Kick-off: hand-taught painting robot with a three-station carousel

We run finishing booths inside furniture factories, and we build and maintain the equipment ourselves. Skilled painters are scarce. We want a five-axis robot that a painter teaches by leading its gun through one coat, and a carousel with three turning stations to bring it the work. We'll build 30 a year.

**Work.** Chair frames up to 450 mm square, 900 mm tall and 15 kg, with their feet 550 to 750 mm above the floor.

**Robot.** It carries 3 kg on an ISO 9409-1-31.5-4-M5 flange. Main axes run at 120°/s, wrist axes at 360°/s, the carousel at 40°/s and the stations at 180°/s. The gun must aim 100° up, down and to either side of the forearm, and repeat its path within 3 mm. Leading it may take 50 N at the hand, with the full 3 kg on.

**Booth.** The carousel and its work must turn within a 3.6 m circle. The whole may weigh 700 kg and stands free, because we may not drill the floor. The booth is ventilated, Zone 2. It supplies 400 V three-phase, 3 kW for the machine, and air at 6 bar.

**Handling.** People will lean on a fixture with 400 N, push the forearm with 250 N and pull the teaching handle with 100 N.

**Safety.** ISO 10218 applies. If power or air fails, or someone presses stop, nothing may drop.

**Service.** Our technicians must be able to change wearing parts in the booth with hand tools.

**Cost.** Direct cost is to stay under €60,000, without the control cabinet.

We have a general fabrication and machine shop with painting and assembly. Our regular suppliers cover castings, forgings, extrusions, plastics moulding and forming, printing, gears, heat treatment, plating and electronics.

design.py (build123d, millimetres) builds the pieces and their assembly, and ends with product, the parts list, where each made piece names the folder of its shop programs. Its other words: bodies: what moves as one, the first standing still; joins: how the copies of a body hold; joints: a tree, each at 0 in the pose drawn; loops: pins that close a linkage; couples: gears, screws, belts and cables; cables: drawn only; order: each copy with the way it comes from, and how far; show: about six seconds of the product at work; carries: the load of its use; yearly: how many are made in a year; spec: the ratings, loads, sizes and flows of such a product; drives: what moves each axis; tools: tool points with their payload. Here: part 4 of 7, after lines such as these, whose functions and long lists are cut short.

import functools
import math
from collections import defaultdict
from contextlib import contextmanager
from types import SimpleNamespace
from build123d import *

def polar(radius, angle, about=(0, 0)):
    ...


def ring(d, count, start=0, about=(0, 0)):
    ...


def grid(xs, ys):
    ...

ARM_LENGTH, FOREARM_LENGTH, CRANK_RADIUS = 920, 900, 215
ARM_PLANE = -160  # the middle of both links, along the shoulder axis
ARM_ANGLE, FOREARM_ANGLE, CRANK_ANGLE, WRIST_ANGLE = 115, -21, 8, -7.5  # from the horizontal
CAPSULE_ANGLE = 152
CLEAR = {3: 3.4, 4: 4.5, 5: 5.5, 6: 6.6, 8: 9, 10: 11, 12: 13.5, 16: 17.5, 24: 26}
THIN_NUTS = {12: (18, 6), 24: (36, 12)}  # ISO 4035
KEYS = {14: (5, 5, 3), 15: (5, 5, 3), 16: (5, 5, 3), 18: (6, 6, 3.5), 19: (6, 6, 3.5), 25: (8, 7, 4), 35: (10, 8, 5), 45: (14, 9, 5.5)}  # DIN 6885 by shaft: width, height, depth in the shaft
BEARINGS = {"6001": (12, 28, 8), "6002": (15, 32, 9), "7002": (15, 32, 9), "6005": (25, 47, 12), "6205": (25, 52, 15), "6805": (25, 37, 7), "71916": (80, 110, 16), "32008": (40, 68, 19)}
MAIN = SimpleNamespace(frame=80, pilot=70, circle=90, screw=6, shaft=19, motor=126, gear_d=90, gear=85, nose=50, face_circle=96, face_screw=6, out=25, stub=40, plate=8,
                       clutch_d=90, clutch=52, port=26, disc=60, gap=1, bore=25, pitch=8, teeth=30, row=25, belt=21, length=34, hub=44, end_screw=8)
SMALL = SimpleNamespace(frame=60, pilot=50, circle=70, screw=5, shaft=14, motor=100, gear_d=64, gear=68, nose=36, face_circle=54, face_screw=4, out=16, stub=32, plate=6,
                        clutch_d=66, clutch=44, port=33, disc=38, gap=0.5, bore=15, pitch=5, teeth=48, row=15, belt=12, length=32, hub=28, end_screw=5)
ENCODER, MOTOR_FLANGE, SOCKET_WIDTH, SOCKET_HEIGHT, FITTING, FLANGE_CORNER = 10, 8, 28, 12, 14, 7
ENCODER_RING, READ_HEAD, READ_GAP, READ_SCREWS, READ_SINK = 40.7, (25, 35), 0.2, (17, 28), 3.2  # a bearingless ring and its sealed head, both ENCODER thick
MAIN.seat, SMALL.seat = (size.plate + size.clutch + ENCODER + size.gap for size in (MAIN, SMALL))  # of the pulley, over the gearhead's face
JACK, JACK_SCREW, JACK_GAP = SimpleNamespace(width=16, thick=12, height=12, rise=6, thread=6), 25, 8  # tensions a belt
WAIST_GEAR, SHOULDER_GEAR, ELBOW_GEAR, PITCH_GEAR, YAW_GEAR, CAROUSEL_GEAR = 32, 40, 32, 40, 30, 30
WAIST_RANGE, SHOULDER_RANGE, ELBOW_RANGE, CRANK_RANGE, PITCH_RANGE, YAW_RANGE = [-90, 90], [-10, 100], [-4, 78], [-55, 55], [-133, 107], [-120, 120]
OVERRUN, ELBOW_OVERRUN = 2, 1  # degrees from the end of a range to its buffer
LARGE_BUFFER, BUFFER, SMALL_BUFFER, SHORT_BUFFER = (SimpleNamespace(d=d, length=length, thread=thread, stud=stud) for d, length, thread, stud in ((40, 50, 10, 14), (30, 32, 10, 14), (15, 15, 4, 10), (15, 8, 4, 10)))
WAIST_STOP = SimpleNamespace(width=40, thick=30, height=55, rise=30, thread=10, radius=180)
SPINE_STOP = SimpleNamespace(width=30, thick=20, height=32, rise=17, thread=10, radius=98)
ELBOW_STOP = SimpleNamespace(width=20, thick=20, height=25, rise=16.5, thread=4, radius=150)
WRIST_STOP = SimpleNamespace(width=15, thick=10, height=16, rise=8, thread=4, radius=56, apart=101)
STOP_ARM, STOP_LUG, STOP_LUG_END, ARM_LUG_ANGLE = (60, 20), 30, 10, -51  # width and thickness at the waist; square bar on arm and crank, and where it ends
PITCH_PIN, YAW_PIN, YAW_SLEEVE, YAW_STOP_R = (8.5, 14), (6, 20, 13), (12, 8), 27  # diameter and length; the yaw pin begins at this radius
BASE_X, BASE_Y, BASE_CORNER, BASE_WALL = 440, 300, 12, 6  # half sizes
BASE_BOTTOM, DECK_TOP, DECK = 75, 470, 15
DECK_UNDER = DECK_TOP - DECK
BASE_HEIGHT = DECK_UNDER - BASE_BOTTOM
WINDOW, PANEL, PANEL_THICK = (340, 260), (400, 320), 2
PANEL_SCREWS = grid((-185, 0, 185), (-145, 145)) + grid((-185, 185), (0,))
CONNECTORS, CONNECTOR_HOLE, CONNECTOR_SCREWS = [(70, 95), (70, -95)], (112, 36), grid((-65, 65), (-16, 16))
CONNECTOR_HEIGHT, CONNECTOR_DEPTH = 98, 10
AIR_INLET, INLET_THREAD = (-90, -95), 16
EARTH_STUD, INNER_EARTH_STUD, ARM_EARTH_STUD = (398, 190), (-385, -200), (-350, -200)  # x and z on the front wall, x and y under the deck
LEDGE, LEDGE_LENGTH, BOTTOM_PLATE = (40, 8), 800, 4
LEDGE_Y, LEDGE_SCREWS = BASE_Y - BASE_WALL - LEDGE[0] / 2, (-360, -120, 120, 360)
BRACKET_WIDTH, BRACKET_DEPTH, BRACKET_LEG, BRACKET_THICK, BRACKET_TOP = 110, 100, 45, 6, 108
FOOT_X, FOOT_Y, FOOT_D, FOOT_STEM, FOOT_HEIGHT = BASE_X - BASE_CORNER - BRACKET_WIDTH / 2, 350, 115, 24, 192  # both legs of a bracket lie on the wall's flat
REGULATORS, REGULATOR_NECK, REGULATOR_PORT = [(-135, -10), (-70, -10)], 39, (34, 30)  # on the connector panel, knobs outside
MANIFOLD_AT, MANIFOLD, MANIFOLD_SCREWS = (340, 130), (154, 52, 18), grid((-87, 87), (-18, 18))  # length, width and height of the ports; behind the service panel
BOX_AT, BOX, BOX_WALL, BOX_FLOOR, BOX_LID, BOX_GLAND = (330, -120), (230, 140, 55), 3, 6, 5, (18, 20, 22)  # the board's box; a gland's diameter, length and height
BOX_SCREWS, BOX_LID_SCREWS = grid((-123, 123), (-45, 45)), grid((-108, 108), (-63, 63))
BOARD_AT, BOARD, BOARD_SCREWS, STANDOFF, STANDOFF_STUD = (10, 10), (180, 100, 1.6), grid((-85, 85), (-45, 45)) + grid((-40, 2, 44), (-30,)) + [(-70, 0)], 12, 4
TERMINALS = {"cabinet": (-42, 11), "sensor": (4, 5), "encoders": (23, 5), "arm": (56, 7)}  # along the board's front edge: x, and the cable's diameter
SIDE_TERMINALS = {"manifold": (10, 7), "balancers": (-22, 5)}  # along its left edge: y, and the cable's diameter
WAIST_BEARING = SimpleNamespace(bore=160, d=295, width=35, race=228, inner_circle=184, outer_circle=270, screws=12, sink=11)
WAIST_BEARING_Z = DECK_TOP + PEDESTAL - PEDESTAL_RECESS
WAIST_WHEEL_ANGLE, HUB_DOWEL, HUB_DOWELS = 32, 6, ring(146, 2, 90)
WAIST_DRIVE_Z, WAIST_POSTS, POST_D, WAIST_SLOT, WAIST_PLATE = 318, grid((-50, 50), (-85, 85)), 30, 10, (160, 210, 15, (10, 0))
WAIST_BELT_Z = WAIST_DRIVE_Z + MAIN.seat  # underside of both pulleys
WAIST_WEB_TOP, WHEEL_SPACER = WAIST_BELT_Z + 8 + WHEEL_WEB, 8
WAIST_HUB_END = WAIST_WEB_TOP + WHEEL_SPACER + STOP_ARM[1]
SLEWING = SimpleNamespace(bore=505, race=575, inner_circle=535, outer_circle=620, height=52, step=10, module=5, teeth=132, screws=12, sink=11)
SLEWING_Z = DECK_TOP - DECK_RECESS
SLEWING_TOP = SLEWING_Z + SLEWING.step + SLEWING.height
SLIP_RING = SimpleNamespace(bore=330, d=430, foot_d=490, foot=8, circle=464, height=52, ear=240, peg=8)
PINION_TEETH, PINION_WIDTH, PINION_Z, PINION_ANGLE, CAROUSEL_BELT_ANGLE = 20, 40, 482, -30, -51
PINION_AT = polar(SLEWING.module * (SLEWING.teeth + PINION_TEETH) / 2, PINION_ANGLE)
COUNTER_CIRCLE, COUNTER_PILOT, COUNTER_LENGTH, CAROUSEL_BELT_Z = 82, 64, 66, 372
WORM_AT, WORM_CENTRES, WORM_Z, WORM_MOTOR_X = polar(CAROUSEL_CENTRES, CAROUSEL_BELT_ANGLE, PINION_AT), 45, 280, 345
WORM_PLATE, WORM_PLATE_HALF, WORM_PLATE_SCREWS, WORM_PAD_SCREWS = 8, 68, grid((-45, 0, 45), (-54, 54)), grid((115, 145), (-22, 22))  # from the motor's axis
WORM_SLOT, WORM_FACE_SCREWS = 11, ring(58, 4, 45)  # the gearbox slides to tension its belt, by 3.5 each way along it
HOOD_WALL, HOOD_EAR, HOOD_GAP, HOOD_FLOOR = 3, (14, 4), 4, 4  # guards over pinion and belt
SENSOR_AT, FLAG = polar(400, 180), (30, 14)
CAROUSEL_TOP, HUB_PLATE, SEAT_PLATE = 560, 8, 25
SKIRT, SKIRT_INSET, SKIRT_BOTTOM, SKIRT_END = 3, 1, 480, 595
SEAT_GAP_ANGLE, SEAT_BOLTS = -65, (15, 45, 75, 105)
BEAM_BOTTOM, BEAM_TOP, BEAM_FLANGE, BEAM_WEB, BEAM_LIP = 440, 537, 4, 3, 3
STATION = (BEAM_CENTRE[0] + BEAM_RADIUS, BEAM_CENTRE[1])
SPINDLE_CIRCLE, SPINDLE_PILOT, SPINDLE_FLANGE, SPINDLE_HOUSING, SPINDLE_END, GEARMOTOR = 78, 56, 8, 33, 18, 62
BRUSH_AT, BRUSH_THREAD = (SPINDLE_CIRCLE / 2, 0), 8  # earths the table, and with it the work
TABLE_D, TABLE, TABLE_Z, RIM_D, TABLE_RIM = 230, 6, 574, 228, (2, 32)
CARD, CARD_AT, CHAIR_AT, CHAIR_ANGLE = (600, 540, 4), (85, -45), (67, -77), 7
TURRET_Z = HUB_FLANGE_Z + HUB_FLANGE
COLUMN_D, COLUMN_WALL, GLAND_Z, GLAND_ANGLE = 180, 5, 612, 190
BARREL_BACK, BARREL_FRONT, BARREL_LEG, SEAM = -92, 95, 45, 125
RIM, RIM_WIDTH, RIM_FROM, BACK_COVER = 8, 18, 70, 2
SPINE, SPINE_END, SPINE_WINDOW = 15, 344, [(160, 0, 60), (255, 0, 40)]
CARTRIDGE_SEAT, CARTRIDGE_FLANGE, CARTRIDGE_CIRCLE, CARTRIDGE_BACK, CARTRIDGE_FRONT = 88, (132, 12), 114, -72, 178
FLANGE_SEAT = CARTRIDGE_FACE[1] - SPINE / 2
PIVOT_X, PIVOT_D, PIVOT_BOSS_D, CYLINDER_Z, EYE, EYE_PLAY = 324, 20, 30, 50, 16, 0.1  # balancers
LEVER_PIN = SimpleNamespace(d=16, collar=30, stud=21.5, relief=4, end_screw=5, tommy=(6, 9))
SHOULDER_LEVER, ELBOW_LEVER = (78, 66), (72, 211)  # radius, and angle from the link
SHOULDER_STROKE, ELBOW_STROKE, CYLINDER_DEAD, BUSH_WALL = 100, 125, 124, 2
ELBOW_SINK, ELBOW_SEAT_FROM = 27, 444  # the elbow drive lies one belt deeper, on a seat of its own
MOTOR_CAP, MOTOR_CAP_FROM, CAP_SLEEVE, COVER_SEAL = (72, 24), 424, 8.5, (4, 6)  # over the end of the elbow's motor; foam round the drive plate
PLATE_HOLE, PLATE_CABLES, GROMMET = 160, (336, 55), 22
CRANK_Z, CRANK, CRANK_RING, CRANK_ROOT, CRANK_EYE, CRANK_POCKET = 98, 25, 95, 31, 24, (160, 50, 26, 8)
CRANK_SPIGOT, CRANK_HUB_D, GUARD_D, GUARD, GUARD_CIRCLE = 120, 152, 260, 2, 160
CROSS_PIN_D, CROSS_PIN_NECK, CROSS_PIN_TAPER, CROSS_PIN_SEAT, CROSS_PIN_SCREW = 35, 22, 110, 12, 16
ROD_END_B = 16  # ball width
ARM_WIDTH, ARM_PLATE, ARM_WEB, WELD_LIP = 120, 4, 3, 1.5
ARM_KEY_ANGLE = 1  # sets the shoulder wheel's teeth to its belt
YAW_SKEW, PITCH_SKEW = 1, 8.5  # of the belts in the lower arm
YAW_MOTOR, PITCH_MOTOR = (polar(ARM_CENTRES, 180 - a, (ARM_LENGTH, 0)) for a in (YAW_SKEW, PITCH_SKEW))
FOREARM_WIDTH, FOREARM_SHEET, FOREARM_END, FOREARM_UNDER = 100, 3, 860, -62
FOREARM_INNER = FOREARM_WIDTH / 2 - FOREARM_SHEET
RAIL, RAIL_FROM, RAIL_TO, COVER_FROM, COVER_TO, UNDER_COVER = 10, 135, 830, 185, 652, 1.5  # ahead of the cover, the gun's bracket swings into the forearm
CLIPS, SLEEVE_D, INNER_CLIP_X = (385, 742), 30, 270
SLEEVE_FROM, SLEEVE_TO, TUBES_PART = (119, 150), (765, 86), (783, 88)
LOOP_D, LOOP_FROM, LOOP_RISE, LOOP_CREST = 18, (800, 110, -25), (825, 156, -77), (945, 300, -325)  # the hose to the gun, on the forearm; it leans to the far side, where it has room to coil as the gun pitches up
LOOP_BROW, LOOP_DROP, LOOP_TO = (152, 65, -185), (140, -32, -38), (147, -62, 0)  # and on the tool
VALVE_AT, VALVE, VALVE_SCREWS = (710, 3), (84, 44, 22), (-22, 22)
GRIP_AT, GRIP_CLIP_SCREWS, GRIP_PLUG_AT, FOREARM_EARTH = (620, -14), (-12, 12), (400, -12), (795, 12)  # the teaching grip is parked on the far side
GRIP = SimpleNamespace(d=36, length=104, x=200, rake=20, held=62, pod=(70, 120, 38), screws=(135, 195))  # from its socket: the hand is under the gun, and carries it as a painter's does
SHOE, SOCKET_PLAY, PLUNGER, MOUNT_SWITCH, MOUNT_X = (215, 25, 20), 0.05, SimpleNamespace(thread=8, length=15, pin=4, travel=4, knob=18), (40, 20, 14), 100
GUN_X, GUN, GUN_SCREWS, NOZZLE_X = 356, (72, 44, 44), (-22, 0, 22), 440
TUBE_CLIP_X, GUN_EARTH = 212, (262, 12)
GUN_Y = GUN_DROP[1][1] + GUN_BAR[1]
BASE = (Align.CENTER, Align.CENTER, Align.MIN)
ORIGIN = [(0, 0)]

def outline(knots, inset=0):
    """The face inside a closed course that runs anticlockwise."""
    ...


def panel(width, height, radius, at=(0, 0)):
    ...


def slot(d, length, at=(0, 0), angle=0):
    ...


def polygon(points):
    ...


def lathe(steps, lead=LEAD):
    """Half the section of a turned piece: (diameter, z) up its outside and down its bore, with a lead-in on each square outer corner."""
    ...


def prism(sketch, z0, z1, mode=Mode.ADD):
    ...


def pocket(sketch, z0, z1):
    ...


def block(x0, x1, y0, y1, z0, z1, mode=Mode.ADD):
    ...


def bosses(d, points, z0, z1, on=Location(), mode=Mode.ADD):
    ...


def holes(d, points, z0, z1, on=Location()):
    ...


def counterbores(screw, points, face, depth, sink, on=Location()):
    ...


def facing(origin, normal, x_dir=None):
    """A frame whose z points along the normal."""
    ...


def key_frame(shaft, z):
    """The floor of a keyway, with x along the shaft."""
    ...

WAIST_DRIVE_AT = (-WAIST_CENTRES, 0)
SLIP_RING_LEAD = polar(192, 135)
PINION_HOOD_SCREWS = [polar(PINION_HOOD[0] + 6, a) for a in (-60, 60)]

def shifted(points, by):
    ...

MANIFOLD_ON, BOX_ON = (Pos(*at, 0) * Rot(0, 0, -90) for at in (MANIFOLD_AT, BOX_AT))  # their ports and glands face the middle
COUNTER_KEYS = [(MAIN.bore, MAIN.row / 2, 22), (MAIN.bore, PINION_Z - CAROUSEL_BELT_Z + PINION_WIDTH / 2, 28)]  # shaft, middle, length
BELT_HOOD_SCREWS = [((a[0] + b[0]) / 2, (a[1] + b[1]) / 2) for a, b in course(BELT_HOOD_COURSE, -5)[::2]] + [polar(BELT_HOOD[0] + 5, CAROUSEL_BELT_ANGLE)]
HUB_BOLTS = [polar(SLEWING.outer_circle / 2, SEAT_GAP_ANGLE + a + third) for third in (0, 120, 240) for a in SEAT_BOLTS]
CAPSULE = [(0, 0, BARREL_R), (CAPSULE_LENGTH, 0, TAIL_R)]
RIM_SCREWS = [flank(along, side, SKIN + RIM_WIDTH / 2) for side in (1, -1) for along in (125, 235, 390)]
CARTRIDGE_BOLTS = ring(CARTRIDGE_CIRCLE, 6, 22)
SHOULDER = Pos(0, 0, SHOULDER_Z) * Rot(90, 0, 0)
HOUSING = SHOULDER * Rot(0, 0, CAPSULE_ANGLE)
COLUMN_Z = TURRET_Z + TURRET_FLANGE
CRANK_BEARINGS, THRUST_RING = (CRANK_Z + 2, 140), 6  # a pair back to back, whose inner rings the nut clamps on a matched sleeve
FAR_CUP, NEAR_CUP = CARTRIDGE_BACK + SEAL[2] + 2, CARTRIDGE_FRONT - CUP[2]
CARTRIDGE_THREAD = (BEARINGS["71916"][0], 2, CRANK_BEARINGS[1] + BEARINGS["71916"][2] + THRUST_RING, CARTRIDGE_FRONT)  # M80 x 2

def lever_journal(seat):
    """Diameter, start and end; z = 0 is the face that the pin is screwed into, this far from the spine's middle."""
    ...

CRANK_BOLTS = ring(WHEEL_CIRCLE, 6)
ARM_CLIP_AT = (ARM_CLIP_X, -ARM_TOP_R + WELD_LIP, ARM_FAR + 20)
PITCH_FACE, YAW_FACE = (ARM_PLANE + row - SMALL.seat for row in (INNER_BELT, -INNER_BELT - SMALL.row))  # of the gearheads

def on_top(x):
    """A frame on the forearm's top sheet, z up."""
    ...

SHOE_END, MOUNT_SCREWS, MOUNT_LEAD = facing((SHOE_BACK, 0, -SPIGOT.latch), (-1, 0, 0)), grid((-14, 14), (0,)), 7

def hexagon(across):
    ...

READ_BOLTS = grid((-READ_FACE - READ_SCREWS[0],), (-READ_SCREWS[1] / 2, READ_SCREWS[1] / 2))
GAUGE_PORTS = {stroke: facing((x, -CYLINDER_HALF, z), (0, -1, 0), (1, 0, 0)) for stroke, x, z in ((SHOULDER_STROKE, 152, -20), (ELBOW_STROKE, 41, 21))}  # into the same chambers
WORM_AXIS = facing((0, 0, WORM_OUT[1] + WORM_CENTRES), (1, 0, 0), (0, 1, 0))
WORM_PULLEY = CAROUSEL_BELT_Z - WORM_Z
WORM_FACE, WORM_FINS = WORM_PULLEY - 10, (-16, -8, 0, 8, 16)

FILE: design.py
def make_cable_gland():
    with BuildPart() as gland:
        revolve(lathe([(0, -8), (25, -8), (25, 0), (28, 0), (28, 20), (21, 26), (0, 26)]), Axis.Z)
        prism(hexagon(30), 0, 6)
        prism(hexagon(30), 10, 19)
        holes(17, ORIGIN, -8, 26)
    return gland.part


def make_grommet():
    d, under = GROMMET, -MAIN.plate
    with BuildPart() as grommet:
        revolve(lathe([(d - 5, under - 3), (d - 2, under - 3), (d + 1.5, under), (d + 0.4, under), (d + 0.4, 0), (d + 4, 0), (d + 4, 2), (d - 5, 2)], 0), Axis.Z)
    return grommet.part

def make_connector():
    with BuildPart() as connector:
        prism(panel(140, 44, 4), 0, 4)
        prism(panel(120, 43, 6), 4, CONNECTOR_HEIGHT - 22)
        prism(panel(CONNECTOR_HOLE[0] - 1, CONNECTOR_HOLE[1] - 1, 3), -CONNECTOR_DEPTH, 0)
        bosses(40, ORIGIN, CONNECTOR_HEIGHT - 22, CONNECTOR_HEIGHT)
        holes(CLEAR[4], CONNECTOR_SCREWS, 0, 4)
    return connector.part


def make_air_inlet():
    with BuildPart() as inlet:
        bosses(INLET_THREAD, ORIGIN, -16, 16)
        prism(hexagon(21), 0, 6)
        holes(6, ORIGIN, -16, 16)
    return inlet.part


def make_regulator():
    """z = 0 lies behind the panel. The gauge is in the end of the knob."""
    reach, depth = REGULATOR_PORT
    with BuildPart() as regulator:
        prism(panel(48, 48, 6), -62, 0)
        revolve(lathe([(0, 0), (REGULATOR_NECK, 0), (REGULATOR_NECK, 14), (37, 14), (37, 48), (29, 48), (29, 46), (0, 46)]), Axis.Z)
        bosses(12, ORIGIN, -reach, reach, facing((0, 0, -depth), (0, 1, 0)))
    return regulator.part


def make_valve_manifold():
    length, width, _ = MANIFOLD
    with BuildPart() as manifold:
        prism(panel(length + 36, width, 4), 0, 6)
        block(-length / 2, length / 2, -width / 2, width / 2, 6, 30)
        for x in (-62, -40, -18, 4):  # dump valve, two clutch valves in series, and gun air
            block(x - 9, x + 9, -width / 2, width / 2 + 20, 30, 60)
        bosses(24, [(32, 0), (62, 0)], 30, 66)  # pressure switches on the supply and on the clutch line
        holes(CLEAR[4], MANIFOLD_SCREWS, 0, 6)
    return manifold.part


BOX_WAYS = {name: (facing((BOARD_AT[0] + x, -BOX[1] / 2, BOX_GLAND[2]), (0, -1, 0)), d) for name, (x, d) in TERMINALS.items()}
BOX_WAYS |= {name: (facing((-BOX[0] / 2, BOARD_AT[1] + y, BOX_GLAND[2]), (-1, 0, 0)), d) for name, (y, d) in SIDE_TERMINALS.items()}


def make_board_box():
    length, width, height = BOX
    with BuildPart() as box:
        prism(panel(length, width, 8), 0, height)
        for x, y in BOX_SCREWS:
            prism(slot(16, 10, (x - math.copysign(5, x), y)), 0, BOX_FLOOR)
        pocket(panel(length - 2 * BOX_WALL, width - 2 * BOX_WALL, 5), BOX_FLOOR, height)
        bosses(11, BOX_LID_SCREWS, BOX_FLOOR, height)
        for at, d in BOX_WAYS.values():
            bosses(BOX_GLAND[0], ORIGIN, 0, BOX_GLAND[1], at)
            holes(d + 0.5, ORIGIN, -BOX_WALL, BOX_GLAND[1], at)
        holes(CLEAR[4], BOX_SCREWS, 0, BOX_FLOOR)
        holes(4, BOX_LID_SCREWS, height - 12, height)
        holes(3, shifted(BOARD_SCREWS, BOARD_AT), 0.8, BOX_FLOOR)
    return box.part


def make_board_box_lid():
    with BuildPart() as lid:
        prism(panel(*BOX[:2], 8), 0, BOX_LID)
        holes(CLEAR[4], BOX_LID_SCREWS, 0, BOX_LID)
    return lid.part


def make_cover_seal():
    """As it is before the cover squeezes it."""
    thickness, width = COVER_SEAL
    with BuildPart() as seal:
        prism(outline(CAPSULE, -thickness), 0, width)
        pocket(outline(CAPSULE, -0.03), 0, width)
    return seal.part


GRIP_AXIS, CLIP_STRIP = facing((0, 0, GRIP.d / 2 + 8), (1, 0, 0), (0, 1, 0)), 0.5


HANDLE, GRIP_THREAD, STOP_DEPTH = Pos(GRIP.x, 0, 0) * Rot(0, GRIP.rake, 0), 12, 28
STOP_SEAT, GRIP_BOOT = facing((sum(GRIP.pod[:2]) / 2, GRIP.d / 2, -GRIP.pod[2] / 2), (0, 1, 0)), facing((GRIP.pod[0], 0, -GRIP.pod[2] / 2), (-1, 0, 0))


def make_teaching_grip():
    """z = 0 lies under the shoe. The stop button is in the pod behind the hand."""
    d, (start, end, depth), side = GRIP.d, GRIP.pod, HANDLE * Rot(-90, 0, 0)
    with BuildPart() as grip:
        revolve(lathe([(0, -GRIP.length), (d, -GRIP.length), (d, d), (0, d)], 3).moved(HANDLE), Axis(HANDLE))
        split(bisect_by=Plane.XY, keep=Keep.BOTTOM)
        prism(panel(GRIP.x - start, SHOE[1], 4, ((start + GRIP.x) / 2, 0)), -GRIP_THREAD - 2, 0)
        prism(panel(end - start, d, 5, ((start + end) / 2, 0)), -depth, 0)
        extrude(panel(16, 60, 4, (0, GRIP.held)).moved(side), amount=d / 2 + 5, dir=(0, 1, 0))  # enabling switch
        bosses(11, ORIGIN, 0, d / 2 + 3, HANDLE * facing((0, 0, -26), (1, 0, 0)))  # trigger
        bosses(11, [(0, 20)], 0, d / 2 + 3, side)  # record button
        bosses(13, ORIGIN, 0, 14, GRIP_BOOT)
        holes(INLET_THREAD, ORIGIN, -STOP_DEPTH - 2, 0, STOP_SEAT)
        holes(5, grid(GRIP.screws, (0,)), -GRIP_THREAD, 0)
    return grip.part


def make_stop_button():
    with BuildPart() as button:
        revolve(lathe([(0, -STOP_DEPTH), (INLET_THREAD, -STOP_DEPTH), (INLET_THREAD, 0), (20, 0), (20, 5), (14, 5), (14, 13), (30, 13), (30, 23), (22, 27), (0, 27)]), Axis.Z)
    return button.part


def make_index_plunger():
    p = PLUNGER
    with BuildPart() as plunger:
        revolve(lathe([(0, -p.length - p.travel), (p.pin, -p.length - p.travel), (p.pin, -p.length), (p.thread, -p.length), (p.thread, 5), (11, 5), (11, 13), (p.knob, 17), (p.knob, 22), (0, 22)]), Axis.Z)
        prism(hexagon(10), 0, 5)
    return plunger.part


def make_mount_switch():
    """Senses the gun's bar, 2 over it, only when the shoe is right home on the spigot."""
    length, width, height = MOUNT_SWITCH
    with BuildPart() as switch:
        prism(panel(length, width, 2), 0, height)
        counterbores(3, MOUNT_SCREWS, height, -height, 4)
    return switch.part


def make_grip_clip():
    """Its jaws are as they stand before the grip spreads them."""
    d, centre = GRIP.d - 0.4, GRIP_AXIS.position.Z
    with BuildPart() as clip:
        bosses(d + 2 * CLIP_STRIP, ORIGIN, -20, 20, GRIP_AXIS)
        block(-20, 20, -8, 8, 0, centre)
        holes(d, ORIGIN, -20, 20, GRIP_AXIS)
        block(-20, 20, CLIP_STRIP - 8, 8 - CLIP_STRIP, CLIP_STRIP, centre, Mode.SUBTRACT)
        block(-20, 20, -15, 15, centre, centre + d, Mode.SUBTRACT)
        holes(CLEAR[4], grid(GRIP_CLIP_SCREWS, (0,)), 0, CLIP_STRIP)
    return clip.part


def make_grip_plug():
    with BuildPart() as plug:
        bosses(INLET_THREAD, ORIGIN, -12, 36)
        prism(hexagon(19), 0, 4)
        bosses(13, ORIGIN, 0, 28, GRIP_AXIS)
    return plug.part


def make_cable_tie(d):
    with BuildPart() as tie:
        bosses(d + 2.6, ORIGIN, -2.5, 2.5)
        block(d / 2, d / 2 + 5, -3, 3, -3.5, 3.5)
        holes(d, ORIGIN, -4, 4)
    return tie.part


def make_standoff():
    with BuildPart() as standoff:
        prism(hexagon(5.5), 0, STANDOFF)
        bosses(3, ORIGIN, -STANDOFF_STUD, 0)
        holes(3, ORIGIN, STANDOFF - 7, STANDOFF)
    return standoff.part


def make_ring_terminal():
    with BuildPart() as terminal:
        prism(outline([(0, 0, 6), (12, 0, 3)]), 0, 1)
        bosses(6, ORIGIN, 10, 24, facing((0, 0, 3), (1, 0, 0)))
        holes(6.4, ORIGIN, 0, 1)
    return terminal.part


def make_earth_brush():
    """As it stands under the table, with half of its carbon's travel taken up."""
    tip = TABLE_Z - BEAM_TOP - SPINDLE_FLANGE
    with BuildPart() as brush:
        revolve(lathe([(0, 1 - SPINDLE_FLANGE), (BRUSH_THREAD, 1 - SPINDLE_FLANGE), (BRUSH_THREAD, 0), (10, 0), (10, tip - 4), (6, tip - 4), (6, tip), (0, tip)]), Axis.Z)
        prism(hexagon(11), 0, 6)
    return brush.part


def make_index_sensor():
    with BuildPart() as sensor:
        bosses(12, ORIGIN, -30, CAROUSEL_TOP - HUB_PLATE - FLAG[1] - 3 - DECK_TOP)
        prism(hexagon(17), 0, 4)
    return sensor.part


def clip_centre(d):
    return d / 2 + 7


def make_hose_clip(d):
    with BuildPart() as clip:
        block(-7, 20, -8, 8, 0, 3)
        block(-7, 7, -8, 8, 0, 8)
        bosses(d + 9, ORIGIN, -7, 7, facing((0, 0, clip_centre(d)), (1, 0, 0)))
        holes(d + 1, ORIGIN, -7, 7, facing((0, 0, clip_centre(d)), (1, 0, 0)))
        holes(CLEAR[3], [(14, 0)], 0, 3)
    return clip.part


VALVE_PORTS, PUSH_IN = [(-26, 1, 5.5), (0, 1, 16.5), (-4, -1, 5.5), (20, -1, 16.5)], SimpleNamespace(thread=5, stud=4, rise=9, reach=14)
VALVE_FACES = [facing((x, side * VALVE[1] / 2, z), (0, side, 0), (1, 0, 0)) for x, side, z in VALVE_PORTS]


def make_pilot_valve():
    length, height, depth = VALVE
    with BuildPart() as valve:
        prism(panel(length, height, 3), 0, depth)
        for port in VALVE_FACES:
            holes(PUSH_IN.thread, ORIGIN, -PUSH_IN.stud - 2, 0, port)
        holes(CLEAR[3], grid(VALVE_SCREWS, (0,)), 0, depth)
    return valve.part


def make_push_in_elbow():
    with BuildPart() as elbow:
        revolve(lathe([(0, -PUSH_IN.stud), (PUSH_IN.thread, -PUSH_IN.stud), (PUSH_IN.thread, 0), (10, 0), (10, 15), (0, 15)]), Axis.Z)
        bosses(9, ORIGIN, 0, PUSH_IN.reach, facing((0, 0, PUSH_IN.rise), (1, 0, 0)))
    return elbow.part


GUN_PORTS = [(-11, 32), (11, 32), (0, 11)]


def make_spray_gun():
    length, width, height = GUN
    along = facing((0, 0, height / 2), (1, 0, 0))
    with BuildPart() as gun:
        Box(length, width, height, align=BASE)
        chamfer(gun.edges().filter_by(Axis.X), 3)
        nose, seam = NOZZLE_X - GUN_X, along * Pos(0, 0, -length / 6)  # between the piston's housing and the paint block
        extrude(Face(panel(width + 2, height + 2, 1).outer_wire(), [panel(width - 1.5, height - 1.5, 5).outer_wire()]).moved(seam), amount=1, dir=(1, 0, 0), mode=Mode.SUBTRACT)
        revolve(lathe([(0, 0), (32, 0), (32, length / 2 + 8), (40, length / 2 + 8), (40, nose - 8), (32, nose - 4), (10, nose - 4), (4, nose), (0, nose)], 1).moved(along), Axis(along))
        bosses(6, [(0, 13), (0, -13)], nose - 6, nose + 2, facing((0, 0, height / 2), (1, 0, 0), (0, 0, 1)))  # horns of the air cap
        for y, z in GUN_PORTS:  # G1/4 for paint and spray air, G1/8 for the trigger
            bosses(13, ORIGIN, 0, length / 2 + 12, facing((0, y, z), (-1, 0, 0)))
        holes(5, grid(GUN_SCREWS, (0,)), 0, 14)
    return gun.part


def make_card():
    with BuildPart() as card:
        Box(*CARD, align=BASE)
    return card.part


def make_chair():
    """Its back is toward -x."""
    leg, seat, top, lean, half, side = 20, 410, 900, 50, 195, 150
    with BuildPart() as chair:
        for y in (-side, side):
            block(half - leg, half + leg, y - leg, y + leg, 0, seat)
            post = [(leg, 0), (leg, seat), (leg - lean, top), (-leg - lean + 8, top), (-leg, seat), (-leg, 0)]
            extrude(polygon([(x - half, y - 12, z) for x, z in post]), amount=24, dir=(0, 1, 0))
            block(-half, half, y - 9, y + 9, seat - 50, seat)
            block(-half, half, y - 8, y + 8, 240, 268)
        for x in (-half, half):
            block(x - 9, x + 9, -side, side, seat - 50, seat)
        block(-8, 8, -side, side, 240, 268)
        block(-half - lean - 2, -half - lean + 14, -side, side, top - 58, top - 4)
        for y in (-75, 45):
            extrude(polygon([(x - half, y, z) for x, z in ((5, seat - 5), (5 - lean + 6, top - 50), (-5 - lean + 6, top - 50), (-5, seat - 5))]), amount=30, dir=(0, 1, 0))
    return chair.part


# ---- Where each copy sits, what it moves with, and the order in which it goes in
places, bodies, joins, order = defaultdict(list), defaultdict(list, base=[]), [], []
benches = [order]
UP, UNDER, AHEAD, BEHIND, LEFT, RIGHT = (0, 0, 1), (0, 0, -1), (1, 0, 0), (-1, 0, 0), (0, 1, 0), (0, -1, 0)
FLIP = Rot(180, 0, 0)


def spot(frame, point=(0, 0, 0)):
    return [round(v, 4) for v in (frame * Pos(*point)).position]


def way(frame, direction=UP):
    return [round(v, 6) for v in (frame * Pos(*direction)).position - frame.position]


def copy(body, name, at):
    places[name].append(at)
    bodies[body].append(f"{name}-{len(places[name])}")
    return bodies[body][-1]


def step(copies, frame=None, *moves):
    """Copies go in together; moves lead from their place outward, in the frame."""
    benches[-1].append({"put": copies, **({"path": [way(frame, m) for m in moves]} if moves else {})})


def put(body, name, at, *moves, join=(), frame=None):
    new = copy(body, name, at)
    step([new], frame or at, *moves)
    joins.extend([new, other, join[-1]] for other in join[:-1])
    return new


def weld(body, name, at, move, *others):
    return put(body, name, at, move, join=(*others, "weld"))


def screws(body, kind, d, length, frame, points=ORIGIN, z=0, under=False):
    """Screws whose heads bear on z, from above or from under. All screws, nuts and studs go in with medium threadlocker."""
    names = [copy(body, f"{kind} screw M{d}x{length}", frame * Pos(x, y, z) * (FLIP if under else Location())) for x, y in points]
    step(names, frame, (0, 0, (length + 10) * (-1 if under else 1)))
    return names


def end_screw(body, washer, d, length, at):
    put(body, f"End washer {washer} M{d}", at, (0, 0, 15))
    screws(body, "Countersunk", d, length, at, z=math.ceil(0.62 * d))


def key(body, shaft, z, length, at):
    return put(body, "Key {}x{}x{}".format(*KEYS[shaft][:2], length), at * key_frame(shaft, z), (0, 0, 12))


def bearing(number, inner_body, outer_body, at, move, housing=None):
    inner, outer = copy(inner_body, f"Bearing {number} inner", at), copy(outer_body, f"Bearing {number} outer", at)
    step([inner, outer], at, move)
    if housing:
        joins.append([outer, housing, "press"])
    return inner


@contextmanager
def bench(name, frame=None, *moves):
    """What is built aside, and then goes in as one."""
    benches.append([])
    yield
    steps = benches.pop()
    benches[-1].append({"group": name, "steps": steps})
    step(["@" + name], frame, *moves)


def thread_in(body, name, at):
    belt = copy(body, name, at)
    benches[-1].append({"put": [belt], "in_place": "threaded"})  # the wrist's open belts are; the endless ones are slipped on slack, and then tensioned
    return belt


def block_frame(frame, point, heading, up):
    """Of a tapped block whose face looks along the heading, and which stands on a plate below it (up = 1) or hangs from one."""
    return frame * facing(point, (*polar(1, heading), 0), (*polar(up, heading + 90), 0))


def stop_frame(frame, angle, side, stop, reach, z, up):
    """Of the block that ends a lug's swing at this angle, anticlockwise for side 1; reach is from the lug's middle to the buffer's foot."""
    return block_frame(frame * Rot(0, 0, angle), (stop.radius, side * reach, z), -90 * side, up)


def jack_screw(body, at):
    put(body, f"Set screw M{JACK.thread}x{JACK_SCREW}", at * Pos(0, 0, JACK_GAP - JACK_SCREW) * FLIP, (0, 0, 30))


drives = {}
GEARHEADS = {"waist": ("Gearhead 32", MAIN, WAIST_GEAR), "shoulder": ("Gearhead 40", MAIN, SHOULDER_GEAR), "elbow": ("Gearhead 32", MAIN, ELBOW_GEAR),
             "pitch": ("Wrist gearhead 40", SMALL, PITCH_GEAR), "yaw": ("Gearhead 30", SMALL, YAW_GEAR)}


def drive(axis, body, frame, turn=0, socket=0):
    """Gearhead, motor, clutch, joint encoder and pulley on a drive plate that lies on z = 0. turn sets the pulley's teeth to its belt."""
    name, size, gear = GEARHEADS[axis]
    kind, rotor_body, out_body, spun = "Main" if size is MAIN else "Wrist", f"{axis} rotor", f"{axis} drive", frame * Rot(0, 0, turn)
    case, top = frame * Rot(0, 0, socket), size.plate + size.clutch
    motor = case * Pos(0, 0, -size.gear)
    gearhead = [copy(body, f"{name} housing", frame), copy(rotor_body, f"{name} sun", frame), copy(out_body, f"{name} carrier", spun)]
    step(gearhead, frame, (0, 0, -260))
    clutch = [copy(body, f"{kind} clutch case", case), copy(out_body, f"{kind} clutch rotor", spun)]
    step(clutch, frame, (0, 0, 130))
    screws(body, "Cap", size.face_screw, 65 if size is MAIN else 55, frame, ring(size.face_circle, 4, 45), top - 8)
    servo = [copy(body, f"{kind} servo case", motor), copy(rotor_body, f"{kind} servo rotor", frame * Pos(0, 0, -size.gear))]
    step(servo, frame, (0, 0, -150))
    screws(body, "Cap", size.screw, 20, motor, ring(size.circle, 4, 45), -MOTOR_FLANGE, under=True)
    encoder = [copy(body, f"{kind} encoder case", case * Pos(0, 0, top)), copy(out_body, f"{kind} encoder disc", frame * Pos(0, 0, top))]
    step(encoder, frame, (0, 0, 80))
    joins.append([encoder[1], clutch[1], "glue"])  # a magnet ring is bonded on its shaft, and bears no press
    screws(body, "Cap", 3, 12, case, READ_BOLTS, top + ENCODER - READ_SINK)
    seat = spun * Pos(0, 0, size.seat)
    pulley = put(out_body, f"{kind} drive pulley", seat, (0, 0, 70), frame=frame)
    end_screw(out_body, 34 if size is MAIN else 19, size.end_screw, 20 if size is MAIN else 16, seat * Pos(0, 0, size.length))
    drives[axis] = SimpleNamespace(frame=frame, case=case, size=size, on=body, servo=servo, gearhead=gearhead, pulley=pulley, gear=gear)


FLOOR = Location()
DECK_FRAME, WALLS = Pos(0, 0, DECK_UNDER), Pos(0, 0, BASE_BOTTOM)
ENDS = [facing((side * BASE_X, 0, BASE_BOTTOM + BASE_HEIGHT / 2), (side, 0, 0), (0, side, 0)) for side in (-1, 1)]
FEET = grid((-FOOT_X, FOOT_X), (-FOOT_Y, FOOT_Y))
THIRDS = [Rot(0, 0, a) for a in (0, 120, 240)]
WAIST_DRIVE = Pos(*WAIST_DRIVE_AT, WAIST_DRIVE_Z) * Rot(0, 0, 180)
WORM_GEAR = facing((WORM_MOTOR_X, -BASE_Y, WORM_Z), (0, -1, 0), (1, 0, 0))
CAROUSEL_BELT_FRAME = Pos(*PINION_AT, CAROUSEL_BELT_Z) * Rot(0, 0, CAROUSEL_BELT_ANGLE)
COUNTERSHAFT = CAROUSEL_BELT_FRAME * Rot(0, 0, 16 * 360 / MAIN.teeth)
ARM = SHOULDER * Rot(0, 0, ARM_ANGLE)
CRANK_FRAME = SHOULDER * Rot(0, 0, CRANK_ANGLE)
FOREARM = ARM * Pos(ARM_LENGTH, 0, ARM_PLANE) * Rot(0, 0, FOREARM_ANGLE - ARM_ANGLE)
FORK = FOREARM * Pos(FOREARM_LENGTH, 0, 0)
WRIST = FORK * Rot(0, 0, WRIST_ANGLE - FOREARM_ANGLE)
TOOL = WRIST * facing((0, 0, 0), (0, -1, 0), (1, 0, 0))
LOOP_START, LOOP_END, SLEEVE_END = (frame * facing(end, Vector(toward) - Vector(end), UNDER)
                                    for frame, end, toward in ((FOREARM, LOOP_FROM, LOOP_RISE), (WRIST, LOOP_TO, LOOP_DROP), (FOREARM, (*SLEEVE_TO, -2), (*TUBES_PART, -2))))
ROD = CRANK_FRAME * Pos(CRANK_RADIUS, 0, ARM_PLANE) * Rot(0, 0, ARM_ANGLE - CRANK_ANGLE)
SIDES = [Location(), FLIP]
WRIST_DRIVES = {"pitch": ARM * Pos(*PITCH_MOTOR, PITCH_FACE) * Rot(0, 0, -PITCH_SKEW), "yaw": ARM * Pos(*YAW_MOTOR, YAW_FACE) * Rot(0, 0, -YAW_SKEW)}
STATIONS = [third * Pos(*STATION, BEAM_TOP) for third in THIRDS]
GUN_FRAME = WRIST * Pos(GUN_X, GUN_Y, 0) * Rot(-90, 0, 0)
VALVE_FRAME = FOREARM * Pos(*VALVE_AT, FOREARM_WIDTH / 2)
COLUMN_GLAND = facing((*polar(COLUMN_D / 2, GLAND_ANGLE), GLAND_Z), (*polar(1, GLAND_ANGLE), 0))
EARTH = facing((EARTH_STUD[0], -BASE_Y, EARTH_STUD[1]), RIGHT, AHEAD)
INNER_EARTH, ARM_EARTH = (facing((*stud, DECK_UNDER), UNDER, LEFT) for stud in (INNER_EARTH_STUD, ARM_EARTH_STUD))
ARM_CLIP = ARM * facing(ARM_CLIP_AT, (0, -1, 0), (1, 0, 0))
EQUIPMENT = Pos(0, 0, BASE_BOTTOM + BOTTOM_PLATE)
FAR_SIDE = FOREARM * Pos(0, 0, -FOREARM_WIDTH / 2)
GRIP_FRAME, GRIP_PLUG = FAR_SIDE * Pos(*GRIP_AT, 0) * Rot(0, 0, 90 - GRIP.rake) * FLIP, FAR_SIDE * Pos(*GRIP_PLUG_AT, 0) * FLIP
PARKED = FAR_SIDE * Pos(*polar(GRIP.held, 90 - GRIP.rake, GRIP_AT), -GRIP_AXIS.position.Z) * Pos(-GRIP.x, 0, 0) * Rot(-90, 0, 0)
INNER_CLIP, INNER_LUG = FOREARM * on_top(INNER_CLIP_X) * Pos(0, 0, -FOREARM_SHEET) * FLIP, FOREARM * facing((*FOREARM_EARTH, -FOREARM_INNER), UP, BEHIND)
FOREARM_LUG, GUN_LUG = FAR_SIDE * facing((*FOREARM_EARTH, 0), UNDER, LEFT), WRIST * facing((GUN_EARTH[0], GUN_Y, -GUN_EARTH[1]), LEFT, BEHIND)
WORM_JACK = block_frame(WORM_GEAR, (-WORM_PLATE_HALF - JACK_GAP, 0, JACK.rise), 0, 1)
WAIST_STOPS = [stop_frame(FLOOR, end + side * OVERRUN, side, WAIST_STOP, STOP_ARM[0] / 2 + LARGE_BUFFER.length, DECK_UNDER - WAIST_STOP.rise, -1) for end, side in zip(WAIST_RANGE, (-1, 1))]
SPINE_STOPS = {up: [stop_frame(HOUSING, lug - CAPSULE_ANGLE + up * end + side * OVERRUN, side, SPINE_STOP, STOP_LUG / 2 + BUFFER.length, up * (SPINE / 2 + SPINE_STOP.rise), up) for end, side in zip(ends, (-up, up))]
               for up, lug, ends in ((-1, ARM_ANGLE + ARM_LUG_ANGLE, SHOULDER_RANGE), (1, CRANK_ANGLE, CRANK_RANGE))}
ELBOW_STOPS = [stop_frame(FOREARM, ELBOW_RANGE[0] - ELBOW_OVERRUN, -1, ELBOW_STOP, SMALL_BUFFER.length - FOREARM_UNDER - UNDER_COVER, up * (ELBOW_STOP.rise + ARM_PLATE - ARM_WIDTH / 2), up) for up in (-1, 1)]
PITCH_END = polar(WRIST_STOP.radius, (PITCH_RANGE[1] - PITCH_RANGE[0]) / 2 + OVERRUN)[0] - PITCH_PIN[0] / 2
WRIST_STOPS = [block_frame(FORK, (PITCH_END - SHORT_BUFFER.length, side * WRIST_STOP.apart / 2, FOREARM_INNER - WRIST_STOP.rise), 0, -1) for side in (-1, 1)]


def balancer(lever, link_angle, z):
    """The frames of a cylinder's rear eye and of its rod's eye."""
    x, y = polar(lever[0], link_angle + lever[1] - CAPSULE_ANGLE)
    aim = Rot(0, 0, math.degrees(math.atan2(y, x - PIVOT_X)))
    return HOUSING * Pos(PIVOT_X, 0, z) * aim, HOUSING * Pos(x, y, z) * aim, math.hypot(x - PIVOT_X, y)


BALANCERS = {"shoulder": (*balancer(SHOULDER_LEVER, ARM_ANGLE, -CYLINDER_Z), SHOULDER_STROKE), "elbow": (*balancer(ELBOW_LEVER, CRANK_ANGLE, CYLINDER_Z), ELBOW_STROKE)}
named = SimpleNamespace()


def build_base():
    deck = put("base", "Deck", DECK_FRAME)
    front = weld("base", "Base front", WALLS, (0, 0, -60), deck)
    rear = weld("base", "Base rear", WALLS * Rot(0, 0, 180), (0, 0, -60), deck)
    for end in ENDS:
        weld("base", "Base end", end * Pos(0, 0, -BASE_WALL), (0, 0, 60), deck, front, rear)
    for side, wall in ((-1, front), (1, rear)):
        weld("base", "Ledge", Pos(0, side * LEDGE_Y, BASE_BOTTOM + BOTTOM_PLATE), (0, 0, -40), wall)
        for x in (-FOOT_X, FOOT_X):
            weld("base", "Foot bracket", facing((x, side * BASE_Y, BRACKET_TOP), (0, side, 0), (-side, 0, 0)), (0, 0, 60), wall)
    weld("base", "Jack block", WORM_JACK, (0, 40, 0), front)
    weld("base", "Pedestal", Pos(0, 0, DECK_TOP), (0, 0, 60), deck)
    for x, y in WAIST_POSTS:
        weld("base", "Drive post", WAIST_DRIVE * Pos(x, y, MAIN.plate), (0, 0, -280), deck)
    for at in WAIST_STOPS:
        weld("base", "Waist stop", at, (0, 400, 0), deck)


def build_bearings():
    at = Pos(0, 0, WAIST_BEARING_Z)
    step([copy("base", "Waist bearing outer", at), copy("turret", "Waist bearing inner", at)], FLOOR, (0, 0, 60))
    screws("base", "Cap", 10, 60, at, ring(WAIST_BEARING.outer_circle, WAIST_BEARING.screws), WAIST_BEARING.width - WAIST_BEARING.sink)
    named.waist_hub = put("turret", "Waist hub", Pos(0, 0, WAIST_HUB_END), (0, 0, 160))
    for point in HUB_DOWELS:
        put("turret", "Dowel 6x20", Pos(*point, TURRET_Z - 11), (0, 0, 30), join=(named.waist_hub, "press"))
    at = Pos(0, 0, SLEWING_Z)
    step([copy("base", "Slewing ring inner", at), copy("carousel", "Slewing ring gear", at)], FLOOR, (0, 0, 100))
    screws("base", "Cap", 10, 55, at, ring(SLEWING.inner_circle, SLEWING.screws), SLEWING.height - SLEWING.sink)
    at = Pos(0, 0, DECK_TOP)
    step([copy("base", "Slip ring stator", at), copy("carousel", "Slip ring rotor", at * Rot(0, 0, SEAT_GAP_ANGLE + 60))], FLOOR, (0, 0, 100))
    screws("base", "Cap", 6, 20, at, ring(SLIP_RING.circle, 4, 45), SLIP_RING.foot)
    put("base", "Index sensor", Pos(*SENSOR_AT, DECK_TOP), (0, 0, 100))
    put("base", "Cable gland", Pos(*SLIP_RING_LEAD, DECK_UNDER) * FLIP, (0, 0, 420))
    put("base", "Ring terminal", INNER_EARTH, (0, 0, 420))
    screws("base", "Button", 6, 10, INNER_EARTH, z=1)
    put("base", "Ring terminal", ARM_EARTH, (0, 0, 420))
    screws("base", "Button", 6, 10, ARM_EARTH, z=1)
    for at in WAIST_STOPS:
        put("base", "Large buffer", at, (0, 0, 20), (0, 400, 0))

def build_carousel_drive():
    shell, width = Pos(*PINION_AT, DECK_TOP - COUNTER_LENGTH), BEARINGS["6205"][2]
    with bench("countershaft housing", FLOOR, (0, 0, -420)):
        housing = put("base", "Countershaft housing", shell)
        bearing("6205", "countershaft", "base", shell, (0, 0, -30), housing)
        put("countershaft", "Spacer 25x32x36", shell * Pos(0, 0, width), (0, 0, 70))
        bearing("6205", "countershaft", "base", shell * Pos(0, 0, COUNTER_LENGTH - width), (0, 0, 30), housing)
    screws("base", "Cap", 8, 25, Pos(*PINION_AT, 0), ring(COUNTER_CIRCLE, 4, 45), DECK_UNDER - 10, under=True)
    put("countershaft", "Countershaft", COUNTERSHAFT, (0, 0, 200))
    pinion = PINION_Z - CAROUSEL_BELT_Z
    key("countershaft", *COUNTER_KEYS[1], COUNTERSHAFT)
    put("countershaft", "Pinion", COUNTERSHAFT * Pos(0, 0, pinion), (0, 0, 80))
    end_screw("countershaft", 34, 8, 20, COUNTERSHAFT * Pos(0, 0, pinion + PINION_WIDTH))
    hood = Pos(*PINION_AT, DECK_TOP) * Rot(0, 0, PINION_ANGLE)
    put("base", "Pinion hood", hood, (0, 0, 80))
    screws("base", "Cap", 5, 12, hood, PINION_HOOD_SCREWS, HOOD_EAR[1])
    put("countershaft", "Spacer 25x32x7", COUNTERSHAFT * Pos(0, 0, MAIN.row), (0, 0, -400))
    key("countershaft", *COUNTER_KEYS[0], COUNTERSHAFT)
    named.counter_pulley = put("countershaft", "Carousel pulley", COUNTERSHAFT, (0, 0, -380))
    end_screw("countershaft", 34, 8, 20, COUNTERSHAFT * FLIP)
    out, face = Pos(*WORM_AT, WORM_Z) * Rot(0, 0, CAROUSEL_BELT_ANGLE), Pos(*WORM_AT, WORM_Z + WORM_FACE)
    with bench("carousel gearbox", WORM_GEAR, (0, 0, 200)):
        put("base", "Worm gear plate", WORM_GEAR)
        named.worm_gear = [copy("base", "Worm gear housing", WORM_GEAR), copy("carousel rotor", "Worm gear input", WORM_GEAR), copy("carousel worm", "Worm", WORM_GEAR * WORM_AXIS), copy("carousel drive", "Worm wheel", out)]
        step(named.worm_gear, WORM_GEAR, (0, 0, 40))
        screws("base", "Cap", 8, 20, WORM_GEAR, WORM_PAD_SCREWS, under=True)
        named.carousel_servo = [copy("base", "Main servo case", WORM_GEAR * Rot(0, 0, 90)), copy("carousel rotor", "Main servo rotor", WORM_GEAR)]
        step(named.carousel_servo, WORM_GEAR, (0, 0, -50))
        screws("base", "Cap", 6, 25, WORM_GEAR, ring(MAIN.circle, 4, 45), -MOTOR_FLANGE, under=True)
        put("base", "Hood floor", face, (0, 0, 50))
        screws("base", "Button", 5, 10, face, WORM_FACE_SCREWS, HOOD_FLOOR)
        named.worm_pulley = put("carousel drive", "Gearbox pulley", out * Pos(0, 0, WORM_PULLEY), (0, 0, 40))
        end_screw("carousel drive", 34, 8, 20, out * Pos(0, 0, WORM_PULLEY + MAIN.row))
    screws("base", "Cap", 6, 16, WORM_GEAR, WORM_PLATE_SCREWS, WORM_PLATE)
    thread_in("base", "Carousel belt", CAROUSEL_BELT_FRAME)
    jack_screw("base", WORM_JACK)
    put("base", "Belt hood", face * Pos(0, 0, HOOD_FLOOR), (0, 0, 130))
    screws("base", "Cap", 4, 8, face, BELT_HOOD_SCREWS, HOOD_FLOOR + HOOD_EAR[1])


def build_hub():
    under = CAROUSEL_TOP - HUB_PLATE
    with bench("carousel hub", FLOOR, (0, 0, 150)):
        plate = put("carousel", "Hub plate", Pos(0, 0, under))
        for third in THIRDS:
            weld("carousel", "Hub seat", third * Pos(0, 0, SLEWING_TOP) * Rot(0, 0, SEAT_GAP_ANGLE), (0, 0, -40), plate)
            weld("carousel", "Index flag", third * Pos(*SENSOR_AT, under - FLAG[1]), (0, 0, -40), plate)
        for third in THIRDS:
            weld("carousel", "Hub skirt", third * Pos(0, 0, SKIRT_BOTTOM), (0, 0, -100), plate)
    screws("carousel", "Cap", 10, 40, FLOOR, HUB_BOLTS, under)


def build_turret():
    with bench("turret", FLOOR, (0, 0, 100)):
        spine = put("turret", "Spine", HOUSING)
        for side in SIDES:
            weld("turret", "Pivot boss", HOUSING * Pos(PIVOT_X, 0, 0) * side, (0, 0, 40), spine)
        for at in SPINE_STOPS[-1] + SPINE_STOPS[1]:
            weld("turret", "Spine stop", at, (0, 40, 0), spine)
        barrel = weld("turret", "Barrel", HOUSING, (0, 0, 200), spine)
        band = weld("turret", "Housing band", HOUSING, (0, 0, 250), spine, barrel)
        weld("turret", "Elbow drive seat", HOUSING * Pos(0, 0, SEAM - ELBOW_SINK), (0, 0, 60), band)
        weld("turret", "Housing rim", HOUSING * Pos(0, 0, BARREL_BACK), (0, 0, -40), band)
        weld("turret", "Housing rim", HOUSING * Pos(0, 0, SEAM - RIM), (0, 0, 40), band)
        column = weld("turret", "Column", Pos(0, 0, COLUMN_Z), (0, 0, -60), barrel)
        weld("turret", "Turret flange", Pos(0, 0, TURRET_Z), (0, 0, -60), column)
    screws("turret", "Cap", 10, 45, FLOOR, ring(WAIST_BEARING.inner_circle, WAIST_BEARING.screws, 15), WAIST_BEARING_Z + WAIST_BEARING.sink, under=True)
    put("turret", "Stop arm", Pos(0, 0, WAIST_WEB_TOP + WHEEL_SPACER), (0, 0, -380))
    put("turret", "Wheel spacer", Pos(0, 0, WAIST_WEB_TOP), (0, 0, -380))
    wheel = Pos(0, 0, WAIST_BELT_Z) * Rot(0, 0, WAIST_WHEEL_ANGLE)
    named.waist_wheel = put("turret", "Ring wheel", wheel, (0, 0, -380))
    screws("turret", "Cap", 8, 55, wheel, CRANK_BOLTS, 8, under=True)
    with bench("waist drive", FLOOR, (0, 0, -420)):
        plate = put("base", "Waist drive plate", WAIST_DRIVE)
        jacks = [block_frame(WAIST_DRIVE, (x + POST_D / 2 + JACK_GAP, y, MAIN.plate + JACK.rise), 180, 1) for x, y in WAIST_POSTS if x > 0]
        for at in jacks:
            weld("base", "Jack block", at, (0, 30, 0), plate)
        drive("waist", "base", WAIST_DRIVE)
    screws("base", "Cap", 10, 25, WAIST_DRIVE, WAIST_POSTS, under=True)
    thread_in("base", "Waist belt", Pos(0, 0, WAIST_BELT_Z) * Rot(0, 0, 180))
    for at in jacks:
        jack_screw("base", at)


def close_base():
    manifold, box = EQUIPMENT * MANIFOLD_ON, EQUIPMENT * BOX_ON
    board = box * Pos(*BOARD_AT, BOX_FLOOR)
    with bench("equipment plate", FLOOR, (0, 0, -150)):
        put("base", "Bottom plate", WALLS)
        put("base", "Valve manifold", manifold, (0, 0, 40))
        screws("base", "Cap", 4, 10, manifold, MANIFOLD_SCREWS, 6)
        put("base", "Board box", box, (0, 0, 80))
        screws("base", "Cap", 4, 10, box, BOX_SCREWS, BOX_FLOOR)
        step([copy("base", "Standoff", board * Pos(*p)) for p in BOARD_SCREWS], FLOOR, (0, 0, 70))
        put("base", "Valve board", board * Pos(0, 0, STANDOFF), (0, 0, 70))
        screws("base", "Cap", 3, 6, board, BOARD_SCREWS, STANDOFF + BOARD[2])
        put("base", "Board box lid", box * Pos(0, 0, BOX[2]), (0, 0, 40))
        screws("base", "Cap", 4, 12, box, BOX_LID_SCREWS, BOX[2] + BOX_LID)
    screws("base", "Cap", 6, 12, WALLS, grid(LEDGE_SCREWS, (-LEDGE_Y, LEDGE_Y)), under=True)
    for end, name in zip(ENDS, ("Connector panel", "Service panel")):
        with bench(name.lower(), end, (0, 0, 80)):
            put("base", name, end)
            if name == "Connector panel":
                put("base", "Air inlet", end * Pos(*AIR_INLET, PANEL_THICK), (0, 0, 40))
                put("base", "Bulkhead nut", end * Pos(*AIR_INLET, 0) * FLIP, (0, 0, 30))
                for at in REGULATORS:
                    put("base", "Regulator", end * Pos(*at, 0), (0, 0, -70))
                    put("base", "Panel nut", end * Pos(*at, PANEL_THICK), (0, 0, 60))
                for at in CONNECTORS:
                    put("base", "Connector", end * Pos(*at, PANEL_THICK), (0, 0, 40))
                    screws("base", "Cap", 4, 10, end * Pos(*at, PANEL_THICK), CONNECTOR_SCREWS, 4)
                    step([copy("base", "Nut M4", end * Pos(*p, 0) * FLIP) for p in shifted(CONNECTOR_SCREWS, at)], end, (0, 0, -20))
        screws("base", "Button", 6, 8, end, PANEL_SCREWS, PANEL_THICK)
    put("base", "Ring terminal", EARTH, (0, 0, 20))
    screws("base", "Button", 6, 10, EARTH, z=1)
    for k, (x, y) in enumerate(FEET):
        with bench(f"foot {k + 1}", FLOOR, (0, 0, -200)):
            put("base", "Levelling foot", Pos(x, y, 0))
            put("base", "Thin nut M24", Pos(x, y, BRACKET_TOP - BRACKET_THICK - THIN_NUTS[24][1]), (0, 0, 120))
        put("base", "Nut M24", Pos(x, y, BRACKET_TOP), (0, 0, 100))


PIVOT, PIVOT_END = HOUSING * Pos(PIVOT_X, 0, 0), Pos(0, 0, CYLINDER_Z + EYE / 2 + 2 * EYE_PLAY)


def build_balancer(link):
    eye, rod_eye, _, stroke = BALANCERS[link]
    cylinder = [copy(f"{link} cylinder", f"Cylinder {stroke} body", eye), copy(f"{link} piston", f"Cylinder {stroke} rod", rod_eye)]
    step(cylinder)
    put(f"{link} cylinder", f"Bush {PIVOT_D}", eye, (0, 0, 30), join=(cylinder[0], "press"))
    put(f"{link} piston", f"Bush {LEVER_PIN.d}", rod_eye, (0, 0, 30), join=(cylinder[1], "press"))
    put(f"{link} cylinder", "Pressure switch", eye * GAUGE_PORTS[stroke], (0, 0, 20))


def build_shoulder():
    shaft = ARM * Rot(0, 0, ARM_KEY_ANGLE)
    with bench("cartridge", HOUSING, (0, 0, -300)):
        cartridge = put("turret", "Cartridge", HOUSING)
        bearing("32008", "lower arm", "turret", HOUSING * Pos(0, 0, FAR_CUP), (0, 0, -50), cartridge)
        put("turret", "Lip seal", HOUSING * Pos(0, 0, CARTRIDGE_BACK), (0, 0, -20), join=(cartridge, "press"))
        put("lower arm", "Shoulder shaft", shaft, (0, 0, -320))
        bearing("32008", "lower arm", "turret", HOUSING * Pos(0, 0, CARTRIDGE_FRONT) * FLIP, (0, 0, -80), cartridge)
        put("lower arm", "Lock nut KM8", HOUSING * Pos(0, 0, CARTRIDGE_FRONT), (0, 0, 60))
    screws("turret", "Cap", 8, 25, HOUSING, CARTRIDGE_BOLTS, FLANGE_SEAT - CARTRIDGE_FLANGE[1], under=True)
    for at in SPINE_STOPS[-1] + SPINE_STOPS[1]:
        put("turret", "Buffer", at, (0, 0, 20), (0, 250, 0))
    put("turret", "Pivot pin", PIVOT, (0, 0, 250))
    with bench("shoulder balancer", PIVOT, (0, 0, -200)):
        build_balancer("shoulder")
    end_screw("turret", 34, 8, 20, PIVOT * FLIP * PIVOT_END)
    put("turret", "Back cover", HOUSING * Pos(0, 0, BARREL_BACK - BACK_COVER), (0, 0, -80))
    screws("turret", "Button", 6, 10, HOUSING, RIM_SCREWS, BARREL_BACK - BACK_COVER, under=True)


def build_crank():
    """Its balancer goes on the lever pin on the bench, and on the pivot pin in plain sight."""
    at, width = CRANK_FRAME * Pos(0, 0, CRANK_Z), BEARINGS["71916"][2]
    lever, pin = at * Pos(*polar(*ELBOW_LEVER), 0) * FLIP, CRANK_FRAME * Pos(CRANK_RADIUS, 0, 0)
    with bench("crank", HOUSING, (0, 0, 330)):
        crank = put("crank", "Crank", at)
        weld("crank", "Crank lug", at * Pos(SPINE_STOP.radius, 0, 0) * FLIP, (0, 0, 40), crank)
        with bench("crank hub", CRANK_FRAME, (0, 0, 50)):
            hub = put("crank", "Crank hub", CRANK_FRAME)
            bearing("71916", "turret", "crank", CRANK_FRAME * Pos(0, 0, CRANK_BEARINGS[0]), (0, 0, -30), hub)
            put("turret", "Spacer 80x88x24", CRANK_FRAME * Pos(0, 0, CRANK_BEARINGS[0] + width), (0, 0, 80))
            bearing("71916", "turret", "crank", CRANK_FRAME * Pos(0, 0, CRANK_BEARINGS[1]), (0, 0, 60), hub)
        put("crank", "Elbow lever pin", lever, (0, 0, 40))
        put("crank", "Crank guard", at * Pos(0, 0, -GUARD), (0, 0, -100))
        screws("crank", "Button", 4, 8, at, ring(GUARD_CIRCLE, 3, 30), -GUARD, under=True)
        with bench("elbow balancer", HOUSING, (0, 0, -120)):
            build_balancer("elbow")
        end_screw("crank", 19, LEVER_PIN.end_screw, 12, lever * Pos(0, 0, lever_journal(CRANK_Z)[2]))
        cross_pin = put("crank", "Cross pin", pin, (0, 0, -50), join=(crank, "press"))
        screws("crank", "Countersunk", CROSS_PIN_SCREW, 40, pin, z=CRANK_Z + CRANK)
        put("crank", "Pin sleeve", pin * Pos(0, 0, ARM_PLANE + ROD_END_B / 2 + 4), (0, 0, -80), join=(cross_pin, "press"))
    end_screw("turret", 34, 8, 20, PIVOT * PIVOT_END)
    put("turret", "Spacer 80x88x6", HOUSING * Pos(0, 0, CRANK_BEARINGS[1] + width), (0, 0, 90))
    put("turret", "Face nut M80", HOUSING * Pos(0, 0, CARTRIDGE_THREAD[2]), (0, 0, 90))
